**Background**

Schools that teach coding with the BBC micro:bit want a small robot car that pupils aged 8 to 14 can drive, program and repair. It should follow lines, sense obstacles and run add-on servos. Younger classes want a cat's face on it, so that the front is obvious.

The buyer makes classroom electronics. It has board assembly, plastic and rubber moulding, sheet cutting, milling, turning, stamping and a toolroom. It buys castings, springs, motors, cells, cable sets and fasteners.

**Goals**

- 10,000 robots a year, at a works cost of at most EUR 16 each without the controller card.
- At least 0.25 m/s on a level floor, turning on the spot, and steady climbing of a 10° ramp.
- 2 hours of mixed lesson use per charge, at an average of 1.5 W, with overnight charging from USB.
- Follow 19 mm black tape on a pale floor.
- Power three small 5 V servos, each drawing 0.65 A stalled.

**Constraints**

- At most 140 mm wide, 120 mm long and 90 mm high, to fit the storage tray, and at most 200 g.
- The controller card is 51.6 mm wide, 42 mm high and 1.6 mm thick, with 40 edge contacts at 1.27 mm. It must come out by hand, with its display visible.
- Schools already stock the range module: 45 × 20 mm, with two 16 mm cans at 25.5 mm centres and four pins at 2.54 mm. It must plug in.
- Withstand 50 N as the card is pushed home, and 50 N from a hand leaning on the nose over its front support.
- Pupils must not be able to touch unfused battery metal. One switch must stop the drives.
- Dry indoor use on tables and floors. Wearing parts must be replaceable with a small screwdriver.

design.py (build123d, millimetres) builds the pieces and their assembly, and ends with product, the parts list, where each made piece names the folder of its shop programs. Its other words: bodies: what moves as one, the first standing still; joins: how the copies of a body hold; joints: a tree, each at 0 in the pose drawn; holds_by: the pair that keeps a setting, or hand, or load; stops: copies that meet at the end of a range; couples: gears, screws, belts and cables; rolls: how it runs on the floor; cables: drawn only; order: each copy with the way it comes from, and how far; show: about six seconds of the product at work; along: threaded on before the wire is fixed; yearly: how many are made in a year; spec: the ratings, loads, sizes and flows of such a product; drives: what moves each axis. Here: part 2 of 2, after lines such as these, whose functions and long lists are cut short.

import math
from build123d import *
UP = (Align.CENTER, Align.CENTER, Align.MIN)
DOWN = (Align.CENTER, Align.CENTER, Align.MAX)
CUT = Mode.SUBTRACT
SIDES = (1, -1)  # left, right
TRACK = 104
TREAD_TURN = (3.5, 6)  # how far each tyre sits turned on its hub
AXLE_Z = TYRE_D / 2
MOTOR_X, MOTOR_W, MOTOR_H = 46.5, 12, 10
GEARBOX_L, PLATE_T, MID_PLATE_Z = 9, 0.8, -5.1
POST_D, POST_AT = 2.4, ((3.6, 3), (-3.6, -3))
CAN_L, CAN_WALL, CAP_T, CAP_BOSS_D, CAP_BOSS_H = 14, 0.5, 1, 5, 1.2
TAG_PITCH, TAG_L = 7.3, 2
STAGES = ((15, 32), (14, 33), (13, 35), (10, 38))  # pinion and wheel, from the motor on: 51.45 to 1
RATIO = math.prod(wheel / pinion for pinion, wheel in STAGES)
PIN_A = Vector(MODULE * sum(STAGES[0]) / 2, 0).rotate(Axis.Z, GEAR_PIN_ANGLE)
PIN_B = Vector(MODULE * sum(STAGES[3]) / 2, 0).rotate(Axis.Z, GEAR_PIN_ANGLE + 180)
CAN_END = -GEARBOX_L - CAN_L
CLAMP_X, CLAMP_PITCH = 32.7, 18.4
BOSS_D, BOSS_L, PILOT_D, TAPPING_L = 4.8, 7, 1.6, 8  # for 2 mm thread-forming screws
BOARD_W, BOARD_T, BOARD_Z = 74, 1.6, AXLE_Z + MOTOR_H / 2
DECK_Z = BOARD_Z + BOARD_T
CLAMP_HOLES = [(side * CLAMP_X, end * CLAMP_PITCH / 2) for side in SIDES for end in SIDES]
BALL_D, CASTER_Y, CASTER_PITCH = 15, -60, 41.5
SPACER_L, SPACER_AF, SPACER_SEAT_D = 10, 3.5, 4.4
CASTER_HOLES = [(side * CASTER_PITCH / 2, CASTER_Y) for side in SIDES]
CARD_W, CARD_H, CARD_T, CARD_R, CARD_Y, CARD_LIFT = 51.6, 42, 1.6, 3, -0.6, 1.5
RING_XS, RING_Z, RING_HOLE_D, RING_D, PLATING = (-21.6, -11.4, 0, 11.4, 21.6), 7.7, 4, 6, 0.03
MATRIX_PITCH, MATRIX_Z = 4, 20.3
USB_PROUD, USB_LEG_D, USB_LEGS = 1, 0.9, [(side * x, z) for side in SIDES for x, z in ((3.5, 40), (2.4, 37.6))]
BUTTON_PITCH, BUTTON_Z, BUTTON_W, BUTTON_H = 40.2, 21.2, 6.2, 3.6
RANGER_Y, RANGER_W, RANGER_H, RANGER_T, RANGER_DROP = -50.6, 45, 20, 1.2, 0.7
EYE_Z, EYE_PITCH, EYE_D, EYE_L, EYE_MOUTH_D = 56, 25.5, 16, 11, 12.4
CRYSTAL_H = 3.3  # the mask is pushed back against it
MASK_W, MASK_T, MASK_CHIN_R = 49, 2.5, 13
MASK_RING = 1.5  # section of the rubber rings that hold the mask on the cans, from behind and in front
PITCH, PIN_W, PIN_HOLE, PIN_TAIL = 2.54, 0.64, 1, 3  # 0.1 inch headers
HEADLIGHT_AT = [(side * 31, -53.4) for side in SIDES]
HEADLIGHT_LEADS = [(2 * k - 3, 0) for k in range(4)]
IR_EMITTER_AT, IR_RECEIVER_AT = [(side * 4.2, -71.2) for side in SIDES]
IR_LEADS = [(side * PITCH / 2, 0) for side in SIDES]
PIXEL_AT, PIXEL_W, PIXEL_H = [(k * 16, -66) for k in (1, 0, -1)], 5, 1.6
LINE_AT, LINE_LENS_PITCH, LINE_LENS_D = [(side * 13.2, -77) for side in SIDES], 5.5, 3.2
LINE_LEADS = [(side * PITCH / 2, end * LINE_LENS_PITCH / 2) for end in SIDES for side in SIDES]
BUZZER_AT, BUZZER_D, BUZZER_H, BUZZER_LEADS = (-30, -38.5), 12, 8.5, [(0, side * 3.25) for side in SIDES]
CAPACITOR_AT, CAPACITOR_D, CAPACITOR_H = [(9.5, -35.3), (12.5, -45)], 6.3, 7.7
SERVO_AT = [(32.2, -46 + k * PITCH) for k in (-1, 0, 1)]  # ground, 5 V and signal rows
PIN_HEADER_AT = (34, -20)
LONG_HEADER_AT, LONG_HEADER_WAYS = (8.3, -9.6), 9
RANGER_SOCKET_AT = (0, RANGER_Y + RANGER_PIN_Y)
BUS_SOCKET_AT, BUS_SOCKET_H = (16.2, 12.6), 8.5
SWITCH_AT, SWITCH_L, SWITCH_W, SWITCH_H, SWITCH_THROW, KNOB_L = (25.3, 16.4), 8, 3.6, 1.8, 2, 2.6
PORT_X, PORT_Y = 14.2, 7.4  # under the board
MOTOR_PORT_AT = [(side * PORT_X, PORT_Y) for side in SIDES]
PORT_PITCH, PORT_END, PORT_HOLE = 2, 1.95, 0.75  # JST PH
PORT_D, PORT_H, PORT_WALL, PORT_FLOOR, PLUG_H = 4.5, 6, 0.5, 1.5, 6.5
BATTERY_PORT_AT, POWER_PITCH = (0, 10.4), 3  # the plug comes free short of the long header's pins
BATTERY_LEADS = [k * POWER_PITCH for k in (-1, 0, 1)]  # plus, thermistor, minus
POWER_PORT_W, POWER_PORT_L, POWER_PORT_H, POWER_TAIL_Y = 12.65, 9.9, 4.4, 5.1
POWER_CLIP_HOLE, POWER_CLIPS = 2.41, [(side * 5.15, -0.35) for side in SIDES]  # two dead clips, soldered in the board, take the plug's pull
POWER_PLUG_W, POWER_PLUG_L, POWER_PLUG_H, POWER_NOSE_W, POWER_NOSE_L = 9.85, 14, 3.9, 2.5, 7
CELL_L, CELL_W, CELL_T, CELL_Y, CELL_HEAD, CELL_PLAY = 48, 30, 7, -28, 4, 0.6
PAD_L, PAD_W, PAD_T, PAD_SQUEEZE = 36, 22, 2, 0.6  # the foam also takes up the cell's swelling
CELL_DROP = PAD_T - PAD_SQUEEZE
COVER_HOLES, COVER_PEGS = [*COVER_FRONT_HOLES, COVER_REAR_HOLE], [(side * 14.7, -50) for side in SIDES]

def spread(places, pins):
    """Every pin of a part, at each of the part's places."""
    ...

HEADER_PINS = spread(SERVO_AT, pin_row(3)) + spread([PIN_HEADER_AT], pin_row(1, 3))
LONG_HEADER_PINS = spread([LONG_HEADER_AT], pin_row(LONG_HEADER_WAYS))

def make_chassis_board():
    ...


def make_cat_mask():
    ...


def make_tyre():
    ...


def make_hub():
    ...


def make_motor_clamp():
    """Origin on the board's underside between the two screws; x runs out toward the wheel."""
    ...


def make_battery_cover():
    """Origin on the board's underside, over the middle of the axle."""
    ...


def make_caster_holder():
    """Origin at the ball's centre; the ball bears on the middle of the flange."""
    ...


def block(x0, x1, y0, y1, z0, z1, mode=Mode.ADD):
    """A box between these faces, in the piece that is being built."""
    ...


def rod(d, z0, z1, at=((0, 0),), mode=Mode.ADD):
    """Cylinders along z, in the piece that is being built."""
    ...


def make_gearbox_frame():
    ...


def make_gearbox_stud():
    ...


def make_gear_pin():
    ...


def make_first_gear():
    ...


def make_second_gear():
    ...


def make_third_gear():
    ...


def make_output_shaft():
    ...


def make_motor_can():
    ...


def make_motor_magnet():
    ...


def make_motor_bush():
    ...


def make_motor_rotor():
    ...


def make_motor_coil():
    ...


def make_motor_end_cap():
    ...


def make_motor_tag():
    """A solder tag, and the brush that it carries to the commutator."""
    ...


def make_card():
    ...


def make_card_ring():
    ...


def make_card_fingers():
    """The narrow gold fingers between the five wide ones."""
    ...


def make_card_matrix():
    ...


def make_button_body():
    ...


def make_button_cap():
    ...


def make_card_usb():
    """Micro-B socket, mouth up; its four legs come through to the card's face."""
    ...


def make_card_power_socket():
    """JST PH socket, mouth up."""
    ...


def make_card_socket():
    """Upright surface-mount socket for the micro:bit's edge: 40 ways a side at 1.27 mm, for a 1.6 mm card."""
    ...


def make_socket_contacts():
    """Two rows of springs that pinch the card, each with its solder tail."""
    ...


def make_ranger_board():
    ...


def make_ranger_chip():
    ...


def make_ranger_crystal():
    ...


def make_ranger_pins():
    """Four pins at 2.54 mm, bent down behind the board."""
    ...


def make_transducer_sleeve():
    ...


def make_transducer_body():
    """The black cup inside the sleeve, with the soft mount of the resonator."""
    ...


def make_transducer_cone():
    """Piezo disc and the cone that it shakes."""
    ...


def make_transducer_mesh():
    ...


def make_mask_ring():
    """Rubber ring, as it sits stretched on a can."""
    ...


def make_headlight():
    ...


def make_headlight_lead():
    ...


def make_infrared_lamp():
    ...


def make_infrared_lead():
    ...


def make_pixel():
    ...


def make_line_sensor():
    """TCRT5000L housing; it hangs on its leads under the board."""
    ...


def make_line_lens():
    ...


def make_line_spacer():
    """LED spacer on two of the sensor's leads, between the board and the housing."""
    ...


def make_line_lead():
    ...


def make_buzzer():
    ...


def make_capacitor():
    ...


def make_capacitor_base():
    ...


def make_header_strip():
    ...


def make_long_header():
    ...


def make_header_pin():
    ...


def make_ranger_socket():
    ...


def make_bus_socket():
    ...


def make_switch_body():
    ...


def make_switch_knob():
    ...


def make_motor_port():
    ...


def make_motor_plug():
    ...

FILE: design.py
def make_battery_port():
    """Micro-Fit 3.0 socket; it hangs under z = 0 with its mouth toward -y, and the plug's latch catches behind its ramp."""
    mouth, axis = -POWER_PORT_L / 2, -POWER_PORT_H / 2
    pins = [(x, axis) for x in BATTERY_LEADS]
    with BuildPart() as port:
        Box(POWER_PORT_W, POWER_PORT_L, POWER_PORT_H, align=DOWN)
        chamfer(port.edges().filter_by(Axis.Z).group_by(Axis.Y)[0], 1)
        with BuildSketch(Plane.XZ.offset(-mouth)):
            with Locations(*pins):
                Rectangle(POWER_NOSE_W + 0.1, POWER_NOSE_W + 0.1)
                Rectangle(PIN_W, PIN_W, mode=CUT)
        extrude(amount=-POWER_NOSE_L, mode=CUT)
        with BuildSketch(Plane.YZ):
            Polygon((mouth + 0.5, -POWER_PORT_H), (mouth + 2.5, -POWER_PORT_H - 1), (mouth + 2.5, -POWER_PORT_H), align=None)
        extrude(amount=0.7, both=True)
        for x in BATTERY_LEADS:
            block(x - PIN_W / 2, x + PIN_W / 2, 0, POWER_TAIL_Y + 1, -0.3, 0)
        with Locations(*POWER_CLIPS):
            Box(0.3, POWER_CLIP_HOLE - 0.1, BOARD_T + 0.8, align=UP)
    return port.part


def make_battery_plug():
    """Micro-Fit 3.0 plug, as it sits in its port."""
    mouth, axis = -POWER_PORT_L / 2, -POWER_PORT_H / 2
    back, pins = mouth + POWER_NOSE_L - POWER_PLUG_L, [(x, axis) for x in BATTERY_LEADS]
    with BuildPart() as plug:
        block(-POWER_PLUG_W / 2, POWER_PLUG_W / 2, back, mouth, axis - POWER_PLUG_H / 2, axis + POWER_PLUG_H / 2)
        with BuildSketch(Plane.XZ.offset(-mouth)):
            with Locations(*pins):
                Rectangle(POWER_NOSE_W, POWER_NOSE_W)
                Rectangle(PIN_W - 0.04, PIN_W - 0.04, mode=CUT)
        extrude(amount=-POWER_NOSE_L)
        with BuildSketch(Plane.XZ.offset(-back)):
            with Locations(*pins):
                Rectangle(2, 2)
        extrude(amount=-3, mode=CUT)
        block(-1.7, 1.7, mouth - 2.5, mouth - 1.5, -POWER_PORT_H - 1.8, axis)
        block(-1.7, 1.7, back + 1, mouth + 3.5, -POWER_PORT_H - 1.8, -POWER_PORT_H - 1.1)
    return plug.part


# ---------------------------------------------------------------- bought: battery, caster, fasteners


def make_battery():
    with BuildPart() as cell:
        block(CELL_HEAD - CELL_L / 2, CELL_L / 2, -CELL_W / 2, CELL_W / 2, -CELL_T, 0)
        fillet(cell.edges(), 1.5)
        # protection board, taped in at one end
        block(-CELL_L / 2, CELL_HEAD + 2 - CELL_L / 2, 1 - CELL_W / 2, CELL_W / 2 - 1, 1 - CELL_T, -1)
    return cell.part


def make_battery_pad():
    with BuildPart() as pad:
        with BuildSketch():
            RectangleRounded(PAD_L, PAD_W, 2)
        extrude(amount=-PAD_T)
    return pad.part


def make_caster_ball():
    with BuildPart() as ball:
        Sphere(BALL_D / 2)
    return ball.part


def make_caster_spacer():
    with BuildPart() as spacer:
        with BuildSketch():
            RegularPolygon(SPACER_AF / 2, 6, major_radius=False)
            Circle(1, mode=CUT)
        extrude(amount=SPACER_L)
    return spacer.part


def make_screw():
    """ISO 7045 M2 x 6."""
    with BuildPart() as screw:
        rod(4, 0, 1.6)
        fillet(screw.edges().group_by(Axis.Z)[-1], 0.9)
        rod(2, -6, 0)
        with Locations((0, 0, 1.6)), PolarLocations(0, 2, 0, 180):
            Box(2.1, 0.5, 1, align=DOWN, mode=CUT)
    return screw.part


def make_tapping_screw():
    """Pan-head screw for plastics, 2 x 8."""
    with BuildPart() as screw:
        rod(3.8, 0, 1.65)
        fillet(screw.edges().group_by(Axis.Z)[-1], 0.8)
        rod(2, 1.6 - TAPPING_L, 0)
        with Locations((0, 0, -TAPPING_L)):
            Cone(0.2, 1, 1.6, align=UP)
        with Locations((0, 0, 1.65)), PolarLocations(0, 2, 0, 180):
            Box(2.1, 0.5, 1, align=DOWN, mode=CUT)
    return screw.part


# ---------------------------------------------------------------- places

TURNS = [Rot(0, 0, 90 - 90 * side) for side in SIDES]
OUTWARD = Plane((0, 0, 0), x_dir=(0, 1, 0), z_dir=(1, 0, 0)).location
FORWARD, BACKWARD, UNDER = Rot(90, 0, 0), Rot(-90, 0, 0), Rot(180, 0, 0)
MOTORS = [turn * Pos(MOTOR_X, 0, AXLE_Z) * OUTWARD for turn in TURNS]
WHEELS = [turn * Pos(TRACK / 2, 0, AXLE_Z) * OUTWARD for turn in TURNS]
CASTER = Pos(0, CASTER_Y, BALL_D / 2)
CARD = Pos(0, CARD_Y, DECK_Z + CARD_LIFT)
RANGER = Pos(0, RANGER_Y, EYE_Z) * FORWARD
EYES = [RANGER * Pos(side * EYE_PITCH / 2, 0) for side in SIDES]
BUTTONS = [CARD * Pos(side * BUTTON_PITCH / 2, -CARD_T / 2, BUTTON_Z) * FORWARD for side in SIDES] + [CARD * Pos(-9.4, CARD_T / 2, CARD_H - 4.6) * BACKWARD]
deck = lambda at: Pos(*at, DECK_Z)
belly = lambda at: Pos(*at, BOARD_Z)

if __name__ == "__main__":
    hub, tyre, clamp, screw, tapping_screw, spacer = make_hub(), make_tyre(), make_motor_clamp(), make_screw(), make_tapping_screw(), make_caster_spacer()
    frame, frame_screw, gear_pin, shaft = make_gearbox_frame(), make_gearbox_stud(), make_gear_pin(), make_output_shaft()
    first_gear, second_gear, third_gear = make_first_gear(), make_second_gear(), make_third_gear()
    can, magnet, bush, rotor, coil, end_cap, tag = make_motor_can(), make_motor_magnet(), make_motor_bush(), make_motor_rotor(), make_motor_coil(), make_motor_end_cap(), make_motor_tag()
    ring, button_body, button_cap = make_card_ring(), make_button_body(), make_button_cap()
    chip, sleeve, cup, cone, mesh, mask_ring = make_ranger_chip(), make_transducer_sleeve(), make_transducer_body(), make_transducer_cone(), make_transducer_mesh(), make_mask_ring()
    headlight, headlight_lead, ir_lamp, ir_lead, pixel = make_headlight(), make_headlight_lead(), make_infrared_lamp(), make_infrared_lead(), make_pixel()
    line_sensor, line_lens, line_lead, line_spacer = make_line_sensor(), make_line_lens(), make_line_lead(), make_line_spacer()
    capacitor, capacitor_base, strip, pin, port, plug = make_capacitor(), make_capacitor_base(), make_header_strip(), make_header_pin(), make_motor_port(), make_motor_plug()
    assembly = Compound(children=[
        belly((0, 0)) * make_chassis_board(),  # Chassis board-1
        RANGER * Pos(0, 0, CRYSTAL_H) * make_cat_mask(),  # Cat mask-1
        *[place * hub for place in WHEELS],  # Hub
        *[place * Rot(0, 0, turn) * tyre for place, turn in zip(WHEELS, TREAD_TURN)],  # Tyre
        *[turn * belly((CLAMP_X, 0)) * clamp for turn in TURNS],  # Motor clamp
        *[deck(at) * tapping_screw for at in CLAMP_HOLES],  # Clamp screw
        CASTER * make_caster_holder(),  # Caster holder-1
        CASTER * make_caster_ball(),  # Caster ball-1
        *[belly(at) * UNDER * spacer for at in CASTER_HOLES],  # Caster spacer
        *[deck(at) * screw for at in CASTER_HOLES],  # Spacer screw
        *[Pos(*at, BALL_D) * UNDER * screw for at in CASTER_HOLES],  # Holder screw
        *[place * frame for place in MOTORS],  # Gearbox frame
        *[place * Pos(at) * frame_screw for place in MOTORS for at in POST_AT],  # Gearbox stud
        *[place * Pos(at) * gear_pin for place in MOTORS for at in (PIN_A, PIN_B)],  # Gear pin
        *[place * Pos(PIN_A) * first_gear for place in MOTORS],  # First gear
        *[place * second_gear for place in MOTORS],  # Second gear
        *[place * Pos(PIN_B) * third_gear for place in MOTORS],  # Third gear
        *[place * shaft for place in MOTORS],  # Output shaft
        *[place * can for place in MOTORS],  # Motor can
        *[place * turn * magnet for place in MOTORS for turn in TURNS],  # Motor magnet
        *[place * Pos(0, 0, z) * bush for place in MOTORS for z in (-GEARBOX_L - CAN_WALL, CAN_END - 1.2)],  # Motor bush
        *[place * rotor for place in MOTORS],  # Motor rotor
        *[place * coil for place in MOTORS],  # Motor coil
        *[place * end_cap for place in MOTORS],  # Motor end cap
        *[place * turn * tag for place in MOTORS for turn in TURNS],  # Motor tag
        deck((0, CARD_Y)) * make_card_socket(),  # Card socket-1
        deck((0, CARD_Y)) * make_socket_contacts(),  # Socket contacts-1
        CARD * make_card(),  # Card-1
        *[CARD * Pos(x, 0, RING_Z) * ring for x in RING_XS],  # Card ring
        CARD * make_card_fingers(),  # Card fingers-1
        CARD * Pos(0, -CARD_T / 2, MATRIX_Z) * FORWARD * make_card_matrix(),  # Card matrix-1
        *[place * button_body for place in BUTTONS],  # Button body
        *[place * button_cap for place in BUTTONS],  # Button cap
        CARD * Pos(0, CARD_T / 2, CARD_H + USB_PROUD) * make_card_usb(),  # Card USB socket-1
        CARD * Pos(-18.4, CARD_T / 2, CARD_H - 0.4) * make_card_power_socket(),  # Card power socket-1
        deck(RANGER_SOCKET_AT) * make_ranger_socket(),  # Ranger socket-1
        RANGER * make_ranger_board(),  # Ranger board-1
        *[RANGER * Pos(k * 15, 1, -RANGER_T) * chip for k in (-1, 0, 1)],  # Ranger chip
        RANGER * Pos(0, 6.8) * make_ranger_crystal(),  # Ranger crystal-1
        RANGER * make_ranger_pins(),  # Ranger pins-1
        *[place * sleeve for place in EYES],  # Transducer sleeve
        *[place * cup for place in EYES],  # Transducer body
        *[place * cone for place in EYES],  # Transducer cone
        *[place * Rot(0, 0, 30) * mesh for place in EYES],  # Transducer mesh
        *[place * Pos(0, 0, z) * mask_ring for z in (CRYSTAL_H - MASK_RING, CRYSTAL_H + MASK_T) for place in EYES],  # Mask ring
        *[deck(at) * headlight for at in HEADLIGHT_AT],  # Headlight
        *[deck(at) * headlight_lead for at in spread(HEADLIGHT_AT, HEADLIGHT_LEADS)],  # Headlight lead
        deck(IR_EMITTER_AT) * ir_lamp,  # Infrared emitter-1
        *[deck(at) * ir_lead for at in spread([IR_EMITTER_AT], IR_LEADS)],  # Emitter lead
        deck(IR_RECEIVER_AT) * ir_lamp,  # Infrared receiver-1
        *[deck(at) * ir_lead for at in spread([IR_RECEIVER_AT], IR_LEADS)],  # Receiver lead
        *[deck(at) * pixel for at in PIXEL_AT],  # Pixel
        *[belly(at) * line_sensor for at in LINE_AT],  # Line sensor
        *[belly(at) * Pos(0, -LINE_LENS_PITCH / 2) * line_lens for at in LINE_AT],  # Line emitter
        *[belly(at) * Pos(0, LINE_LENS_PITCH / 2) * line_lens for at in LINE_AT],  # Line detector
        *[belly(at) * line_lead for at in spread(LINE_AT, LINE_LEADS)],  # Line lead
        *[belly(at) * Pos(0, end * LINE_LENS_PITCH / 2) * line_spacer for at in LINE_AT for end in SIDES],  # Line spacer
        deck(BUZZER_AT) * make_buzzer(),  # Buzzer-1
        *[deck(at) * capacitor for at in CAPACITOR_AT],  # Capacitor
        *[deck(at) * capacitor_base for at in CAPACITOR_AT],  # Capacitor base
        deck(SERVO_AT[0]) * strip,  # Black header-1
        deck(SERVO_AT[1]) * strip,  # Red header-1
        deck(SERVO_AT[2]) * strip,  # Yellow header-1
        deck(PIN_HEADER_AT) * Rot(0, 0, 90) * strip,  # Yellow header-2
        *[deck(at) * pin for at in HEADER_PINS],  # Header pin
        deck(LONG_HEADER_AT) * make_long_header(),  # Long header-1
        *[deck(at) * pin for at in LONG_HEADER_PINS],  # Long header pin
        deck(BUS_SOCKET_AT) * make_bus_socket(),  # Bus socket-1
        deck(SWITCH_AT) * make_switch_body(),  # Power switch-1
        deck(SWITCH_AT) * Pos(SWITCH_THROW / 2, 0) * make_switch_knob(),  # Switch knob-1
        *[belly(at) * UNDER * port for at in MOTOR_PORT_AT],  # Motor port
        *[belly(at) * UNDER * plug for at in MOTOR_PORT_AT],  # Motor plug
        belly(BATTERY_PORT_AT) * make_battery_port(),  # Battery port-1
        belly(BATTERY_PORT_AT) * make_battery_plug(),  # Battery plug-1
        belly((0, CELL_Y)) * make_battery_pad(),  # Battery pad-1
        belly((0, CELL_Y)) * Pos(0, 0, -CELL_DROP) * make_battery(),  # Battery-1
        belly((0, 0)) * make_battery_cover(),  # Battery cover-1
        *[deck(at) * tapping_screw for at in COVER_HOLES],  # Cover screw
    ])

# ---------------------------------------------------------------- product


def parts(bought, **pieces):
    """The pieces of one bought unit, each with its finish and grams."""
    return {name.replace("_", " "): {"bought": bought, "finish": finish, "grams": grams} for name, (finish, grams) in pieces.items()}


def copies(name, count, first=1):
    return [f"{name}-{k}" for k in range(first, first + count)]


PIECES = {
    "Chassis board": {"folder": "chassis_board", "material": "FR4", "finish": "black mask"},
    "Cat mask": {"folder": "cat_mask", "material": "acrylic", "finish": "black plastic"},
    "Hub": {"folder": "hub", "material": "ABS", "finish": "white plastic"},
    "Tyre": {"folder": "tyre", "material": "rubber NR", "finish": "black rubber"},
    "Motor clamp": {"folder": "motor_clamp", "material": "ABS", "finish": "black plastic"},
    "Battery cover": {"folder": "battery_cover", "material": "ABS", "finish": "black plastic"},
    "Caster holder": {"folder": "caster_holder", "material": "acetal (POM)", "finish": "white plastic"},
    "Caster ball": {"bought": f"BALL {BALL_D}", "finish": "chrome"},
    "Caster spacer": {"bought": "brass hexagon spacer M2 x 10, tapped through", "finish": "brass", "grams": 0.6,
                      "threads": [{"male": False, "d": 2, "pitch": 0.4, "from": [0, 0, 0], "to": [0, 0, SPACER_L]}]},
    "Clamp screw": {"bought": f"TAPPING 2x{TAPPING_L}"},
    "Cover screw": {"bought": f"TAPPING 2x{TAPPING_L}"},
    "Spacer screw": {"bought": "ISO7045 M2x6"},  # with a nylon locking patch on the thread
    "Holder screw": {"bought": "ISO7045 M2x6"},  # with a nylon locking patch on the thread
}
GEARMOTOR = parts("N20 gearmotor 6 V 0.36 A with 50:1 spur gearbox and output shaft hardened to 1200 MPa yield strength",
                  Gearbox_frame=("brass", 2.5), Gearbox_stud=("steel", 0.012), Gear_pin=("steel", 0.04), First_gear=("blackened steel", 0.16), Second_gear=("blackened steel", 0.12),
                  Third_gear=("blackened steel", 0.14), Output_shaft=("steel", 0.8), Motor_can=("zinc steel", 2.3), Motor_magnet=("dark grey plastic", 0.75), Motor_bush=("bronze", 0.05),
                  Motor_rotor=("steel", 1.3), Motor_coil=("copper", 0.6), Motor_end_cap=("black plastic", 0.17), Motor_tag=("steel", 0.02))
MICROBIT = parts("BBC micro:bit v1 controller card 3.3 V",
                 Card=("#15171a plastic", 6.3), Card_ring=("gold", 0.04), Card_fingers=("gold", 0.025), Card_matrix=("#e8e0c8 plastic", 0.05), Button_body=("#7d6358 plastic", 0.2), Button_cap=("black plastic", 0.035),
                 Card_USB_socket=("steel", 0.3), Card_power_socket=("#efe6d0 plastic", 0.3))
RANGE_MODULE = parts("HC-SR04 ultrasonic range module 5 V 15 mA",
                     Ranger_board=("#1b3f73 plastic", 2.2), Ranger_chip=("black plastic", 0.13), Ranger_crystal=("steel", 0.5), Ranger_pins=("steel", 0.4), Transducer_sleeve=("aluminium", 0.85),
                     Transducer_body=("black plastic", 1.2), Transducer_cone=("aluminium", 0.25), Transducer_mesh=("black plastic", 0.03))
PIECES |= GEARMOTOR | MICROBIT | RANGE_MODULE
PIECES |= parts("micro:bit edge socket, 2 x 40 ways, upright", Card_socket=("black plastic", 4.2), Socket_contacts=("gold", 0.95))
PIECES |= parts("10 mm RGB LED, common anode, 20 mA", Headlight=("clear", 1.1), Headlight_lead=("steel", 0.04))
PIECES |= parts("5 mm infrared LED 940 nm 60 mA", Infrared_emitter=("clear", 0.2), Emitter_lead=("steel", 0.03))
PIECES |= parts("5 mm infrared phototransistor", Infrared_receiver=("black plastic", 0.2), Receiver_lead=("steel", 0.03))
PIECES |= parts("TX1812C addressable LED 5 x 5, 3 to 5.5 V", Pixel=("#f0ece0 plastic", 0.1))
PIECES |= parts("TCRT5000L reflective sensor", Line_sensor=("black plastic", 0.25), Line_emitter=("#1d3fb0 plastic", 0.06), Line_detector=("#10131c plastic", 0.06), Line_lead=("steel", 0.02))
PIECES |= parts("nylon LED spacer 5 x 10, two holes at 2.54 mm", Line_spacer=("white plastic", 0.2))
PIECES |= parts("passive buzzer 12 mm 3 V 42 ohm", Buzzer=("black plastic", 1.6))
PIECES |= parts("aluminium capacitor 220 uF 16 V, 6.3 x 7.7", Capacitor=("aluminium", 0.35), Capacitor_base=("black plastic", 0.05))
PIECES |= parts("pin header 1 x 3, 2.54 mm", Black_header=("black plastic", 0.06), Red_header=("#d8404c plastic", 0.06), Yellow_header=("#f0c828 plastic", 0.06), Header_pin=("gold", 0.04))
PIECES |= parts("pin header 1 x 9, 2.54 mm", Long_header=("black plastic", 0.18), Long_header_pin=("gold", 0.04))
PIECES |= parts("elevated pin socket 1 x 4, 2.54 mm, 16.1 high", Ranger_socket=("black plastic", 0.65))
PIECES |= parts("pin socket 2 x 3, 2.54 mm", Bus_socket=("black plastic", 0.55))
PIECES |= parts("slide switch, two poles, 6 V 0.1 A", Power_switch=("steel", 0.15), Switch_knob=("black plastic", 0.02))
PIECES |= parts("JST B2B-PH-K keyed socket 2 A", Motor_port=("white plastic", 0.15))
PIECES |= parts("JST PHR-2 keyed plug 2 A", Motor_plug=("white plastic", 0.12))
PIECES |= parts("Molex Micro-Fit 3.0 keyed socket 43650-0310, 3 ways, 5 A, surface mount", Battery_port=("black plastic", 0.9))
PIECES |= parts("Molex Micro-Fit 3.0 keyed plug 43645-0300, 3 ways, 5 A", Battery_plug=("black plastic", 0.6))
PIECES |= parts("self-adhesive foam pad", Battery_pad=("black foam", 0.15))
PIECES |= parts("rubber ring 15 x 18 x 1.5", Mask_ring=("black rubber", 0.14))
PIECES |= parts("lithium polymer battery 703048, 3.7 V 900 mAh 10 C, with 6 A protection board and thermistor", Battery=("aluminium", 20))
PIECES["Battery pad"] |= {"material": "foam"}
PIECES["Socket contacts"] |= {"material": "phosphor bronze", "flexible": True}

BOARD = "Chassis board-1"
NAMES = ("left", "right")
ABOVE, BELOW = [0, 0, 1], [0, 0, -1]


def unit(pieces, counts=None, number=1):
    """The copies of one bought unit; counts: of the pieces that it has more than once."""
    many = lambda name: (counts or {}).get(name, 1)
    return [copy for name in pieces for copy in copies(name, many(name), 1 + (number - 1) * many(name))]


def put(names, way, travel=20):
    return {"put": names, "from": way, "travel": travel}


MOTOR_UNITS = [unit(GEARMOTOR, {"Gearbox stud": 2, "Gear pin": 2, "Motor magnet": 2, "Motor bush": 2, "Motor tag": 2}, k) for k in (1, 2)]
CARD_UNIT = unit(MICROBIT, {"Card ring": len(RING_XS), "Button body": 3, "Button cap": 3})
RANGER_UNIT = unit(RANGE_MODULE, {"Ranger chip": 3} | {name: 2 for name in RANGE_MODULE if name.startswith("Transducer")})
PORTS, PLUGS = ([*copies(f"Motor {part}", 2), f"Battery {part}-1"] for part in ("port", "plug"))
STRIPS = ["Black header-1", "Red header-1", *copies("Yellow header", 2)]
SOLDERED_ABOVE = [
    copies("Pixel", 3),
    *[unit(["Capacitor", "Capacitor base"], None, k) for k in (1, 2)],
    ["Card socket-1", "Socket contacts-1"],
    ["Power switch-1", "Switch knob-1"],
    ["Buzzer-1", "Ranger socket-1", "Bus socket-1"],
    *[[strip, *copies("Header pin", 3, 3 * k + 1)] for k, strip in enumerate(STRIPS)],
    ["Long header-1", *copies("Long header pin", LONG_HEADER_WAYS)],
    *[unit(["Headlight", "Headlight lead"], {"Headlight lead": 4}, k) for k in (1, 2)],
    ["Infrared emitter-1", *copies("Emitter lead", 2)],
    ["Infrared receiver-1", *copies("Receiver lead", 2)],
]
LINE_UNITS = [unit(["Line sensor", "Line emitter", "Line detector", "Line lead"], {"Line lead": 4}, k) for k in (1, 2)]
SOLDERED = {"Pixel": 3, "Capacitor base": 2, "Socket contacts": 1, "Power switch": 1, "Buzzer": 1, "Ranger socket": 1, "Bus socket": 1, "Header pin": len(HEADER_PINS), "Long header pin": LONG_HEADER_WAYS,
            "Headlight lead": 8, "Emitter lead": 2, "Receiver lead": 2, "Line lead": 8, "Motor port": 2, "Battery port": 1}

# Each gear train, from the wheel back to the motor: body, the piece that carries its teeth, its place in the gearbox
TRAIN = [("wheel", "Output shaft", (0, 0)), ("third gear", "Third gear", PIN_B), ("second gear", "Second gear", (0, 0)), ("first gear", "First gear", PIN_A), ("rotor", "Motor rotor", (0, 0))]
BODIES, JOINTS, COUPLES = {"chassis": [BOARD]}, [], []
for k, (name, place) in enumerate(zip(NAMES, MOTORS), 1):
    for link, piece, at in TRAIN:
        BODIES[f"{name} {link}"] = [f"{piece}-{k}"]
        JOINTS.append({"name": f"{name} {link}", "type": "hinge", "on": "chassis", "moves": f"{name} {link}", "at": list((place * Pos(at) * Pos(0, 0, MID_PLATE_Z)).position), "axis": [1, 0, 0]})
    BODIES[f"{name} wheel"] += [f"Hub-{k}", f"Tyre-{k}"]
    BODIES[f"{name} rotor"] += [f"Motor coil-{k}"]
    for slow, fast, (pinion, wheel) in zip(TRAIN, TRAIN[1:], reversed(STAGES)):
        COUPLES.append({"follows": f"{name} {fast[0]}", "drive": f"{name} {slow[0]}", "ratio": -wheel / pinion, "between": [f"{fast[1]}-{k}", f"{slow[1]}-{k}"]})

# The motor at the cell's 3.7 V: 8000 rpm free, 0.58 N mm stalled after the gears' losses, a quarter of that for good
WHEEL_SPEED, WHEEL_STALL = 8000 / RATIO * 6, 0.00058 * RATIO

WIRE_D, POWER_WIRE_D, WIRE_BEND = 1, 1.4, 3.3  # 26 and 20 AWG
PLUG_Z, TAG_X, CELL_Z = BOARD_Z - PORT_FLOOR - PLUG_H, MOTOR_X + CAN_END - CAP_T - TAG_L, BOARD_Z - CELL_DROP - CELL_T / 2
AFT = [0, 1, 0]


def wire(d, colour, points):
    return {"d": d, "finish": f"{colour} plastic", "through": [["chassis", at, heading] for at, heading in points]}


def motor_lead(side, colour, tag_y, pin_x, drop_y):
    """From its tag the lead turns down beside the battery cover at drop_y, runs aft, and rises into its plug."""
    x, low = side * pin_x, PLUG_Z - 1 - WIRE_BEND
    return wire(WIRE_D, colour, [([side * TAG_X, tag_y, AXLE_Z], [-side, 0, 0]), ([x, drop_y, low + WIRE_BEND], BELOW), ([x, PORT_Y - WIRE_BEND, low], AFT),
                                 ([x, PORT_Y, low + WIRE_BEND], ABOVE), ([x, PORT_Y, PLUG_Z + 1.5], ABOVE)])


def motor_leads(side):
    """Both motors are wired alike: the plus tag lies to the rear on the left, and to the front on the right."""
    rear_colour, front_colour = ("red", "black")[::side]
    return [motor_lead(side, rear_colour, TAG_PITCH / 2, PORT_X + PORT_PITCH / 2, PORT_Y - 2 * WIRE_BEND), motor_lead(side, front_colour, -TAG_PITCH / 2, PORT_X - PORT_PITCH / 2, -TAG_PITCH / 2)]


def battery_lead(d, colour, pin_x):
    """The three leads lie one over the other behind the fence, and turn aft into the plug."""
    bend, z = 3 * POWER_WIRE_D, CELL_Z - pin_x / 2
    x, y = (CELL_HEAD - CELL_L) / 2, CELL_Y + CELL_W / 2 - 1
    plug_y, plug_z = BATTERY_PORT_AT[1] - POWER_PORT_L / 2 + POWER_NOSE_L - POWER_PLUG_L, BOARD_Z - POWER_PORT_H / 2
    return wire(d, colour, [([x, y, z], AFT), ([x + bend, y + bend, z], [1, 0, 0]), ([pin_x - bend - 1, y + bend, z], [1, 0, 0]), ([pin_x, plug_y, plug_z], AFT), ([pin_x, plug_y + 2.5, plug_z], AFT)])


product = {
    "name": "Cat-face micro:bit robot car",
    "yearly": 10000,
    "pieces": PIECES,
    "bodies": BODIES | {"caster ball": ["Caster ball-1"], "switch knob": ["Switch knob-1"]},
    "joins": [
        *[[copy, BOARD, "solder"] for name, count in SOLDERED.items() for copy in copies(name, count)],
        *[[f"Hub-{k}", f"Output shaft-{k}", "press"] for k in (1, 2)],
        *[[f"Tyre-{k}", f"Hub-{k}", "press"] for k in (1, 2)],  # stretched over the drum, with a lip down each side
        *[[plug, port, "press"] for plug, port in zip(PLUGS, PORTS)],  # held by their contact springs, and pulled by hand
        *[[f"Mask ring-{k + n}", f"Transducer sleeve-{k}", "press"] for k in (1, 2) for n in (0, 2)],  # stretched over the cans, with the mask between them
        *[[f"Header pin-{3 * k + n}", strip, "press"] for k, strip in enumerate(STRIPS) for n in (1, 2, 3)],
        *[[copy, "Long header-1", "press"] for copy in copies("Long header pin", LONG_HEADER_WAYS)],
        *[[copy, "Card-1", "solder"] for copy in ("Card matrix-1", "Card USB socket-1", "Card power socket-1", *copies("Button body", 3))],
        ["Ranger pins-1", "Ranger socket-1", "press"],  # held by the socket's springs, and pulled by hand
        ["Card-1", "Socket contacts-1", "clamp"],
        ["Caster ball-1", "Caster holder-1", "snap"],
        ["Battery pad-1", BOARD, "glue"],
    ],
    "joints": [
        *JOINTS,
        {"name": "caster", "type": "ball", "on": "chassis", "moves": "caster ball", "at": list(CASTER.position), "axis": [1, 0, 0]},
        {"name": "power switch", "type": "slide", "on": "chassis", "moves": "switch knob", "at": [*SWITCH_AT, DECK_Z + SWITCH_H], "axis": [1, 0, 0], "range": [-SWITCH_THROW, 0],
         "holds_by": ["Switch knob-1", "Power switch-1"]},
    ],
    "stops": [{"joint": "power switch", "at": end, "between": ["Switch knob-1", "Power switch-1"]} for end in (-SWITCH_THROW, 0)],
    "couples": COUPLES,
    "drives": [{"joint": f"{name} wheel", "by": [f"Motor can-{k}", f"Motor rotor-{k}"], "rated": WHEEL_STALL / 4, "peak": WHEEL_STALL, "speed": WHEEL_SPEED} for k, name in enumerate(NAMES, 1)],
    "rolls": {"along": [0, -1, 0], "wheels": [["left wheel", "Tyre-1"], ["right wheel", "Tyre-2"], ["caster.turn", "Caster ball-1"]]},
    # Rails
    #   VBAT    3.7 V, the cell (9 A, cut off at 6 A), 4.4 A with both motors and three servos stalled and all lamps lit; through its red and black leads and the 5 A port
    #           to two resettable fuses, all inside the cover; the charger fills it from USB at 0.26 A, between 5 and 47 C by the thermistor on the yellow lead
    #   VSW     3.7 V, 1 A, behind the 1.5 A fuse and a 4 A transistor that the power switch works, which is the stop: motor bridges, pulse-width chip, headlights, pixels
    #   +5V     2 A, from a TPS55340 step-up and two 3 A diodes, which take 3.4 A through the 3.5 A fuse and a second transistor on the power switch:
    #           range module, and through a 2 A fuse of their own three servos of 0.65 A stalled each
    #   +3V3    regulator from VSW, 0.22 A: infrared parts, buzzer, and the card through a diode, so that the card's USB can't feed the robot
    # Loads and inputs
    #   left motor, right motor   0.22 A stalled each, two bridges of 4 A transistors with dead time at every gate, on the PCA9685; a red and a black lead to the outer ports (2 A)
    #   headlights, servos        PCA9685 on the card's two-wire bus, by tracks
    #   obstacle receiver P0, line sensors P1 and P2, read as voltages with their emitters (P12) off and on, so that daylight cancels
    #   range module P15, P8; pixels P16; buzzer P13; all by tracks
    "cables": [*motor_leads(1), *motor_leads(-1), *[battery_lead(*lead) for lead in zip((POWER_WIRE_D, WIRE_D, POWER_WIRE_D), ("red", "yellow", "black"), BATTERY_LEADS)]],
    "order": [
        {"put": [BOARD]},
        *[put(names, ABOVE) for names in SOLDERED_ABOVE],
        *[step for k, (name, sensor) in enumerate(zip(NAMES, LINE_UNITS), 1) for step in (
            {"group": f"{name} line sensor", "steps": [{"put": sensor}, put(copies("Line spacer", 2, 2 * k - 1), ABOVE)]},
            put([f"@{name} line sensor"], BELOW))],
        put(PORTS, BELOW),
        *[step for k, (name, motor) in enumerate(zip(NAMES, MOTOR_UNITS), 1) for step in (
            {"group": f"{name} drive", "steps": [{"put": [f"Motor clamp-{k}"]}, put(motor, ABOVE)]},
            put([f"@{name} drive"], BELOW),
            put(copies("Clamp screw", 2, 2 * k - 1), ABOVE))],
        put(copies("Motor plug", 2), BELOW),
        put(["Battery pad-1"], BELOW),
        put(["Battery plug-1"], [0, -1, 0], POWER_NOSE_L + 0.3),
        {"group": "supply", "steps": [{"put": ["Battery cover-1"]}, put(["Battery-1"], ABOVE)]},
        put(["@supply"], BELOW),
        put(copies("Cover screw", len(COVER_HOLES)), ABOVE),
        put(copies("Caster spacer", 2), BELOW),
        put(copies("Spacer screw", 2), ABOVE),
        {"group": "caster", "steps": [{"put": ["Caster holder-1"]}, put(["Caster ball-1"], BELOW)]},
        put(["@caster"], BELOW),
        put(copies("Holder screw", 2), BELOW),
        *[step for k, (name, side) in enumerate(zip(NAMES, SIDES), 1) for step in (
            {"group": f"{name} wheel", "steps": [{"put": [f"Hub-{k}"]}, put([f"Tyre-{k}"], [side, 0, 0])]},
            put([f"@{name} wheel"], [side, 0, 0]))],
        {"group": "face", "steps": [{"put": RANGER_UNIT}, put(copies("Mask ring", 2), [0, -1, 0]), put(["Cat mask-1"], [0, -1, 0]), put(copies("Mask ring", 2, 3), [0, -1, 0])]},
        put(["@face"], ABOVE, 30),
        put(CARD_UNIT, ABOVE),
    ],
    "show": [
        {"move": {"power switch": -SWITCH_THROW}, "seconds": 0.2},
        {"move": {"power switch": 0}, "seconds": 0.3},
        {"light": True, "seconds": 0.5},
        {"move": {"roll": 200}, "seconds": 2},
        {"move": {"roll": 200}, "seconds": 0.4},
        {"move": {"roll": -60}, "seconds": 2},
        {"move": {"roll": 0}, "seconds": 0.8},
    ],
    "spec": {"size": [121, 106, 77], "grams": 160, "volts": 3.7, "watts": 1.5, "run_hours": 2,
             "loads": [{"on": "Card-1", "newtons": 50, "way": BELOW},  # the card is pushed home
                       {"on": BOARD, "newtons": 50, "way": BELOW, "at": [0, CASTER_Y, DECK_Z]}]},  # a hand leans on the nose
}
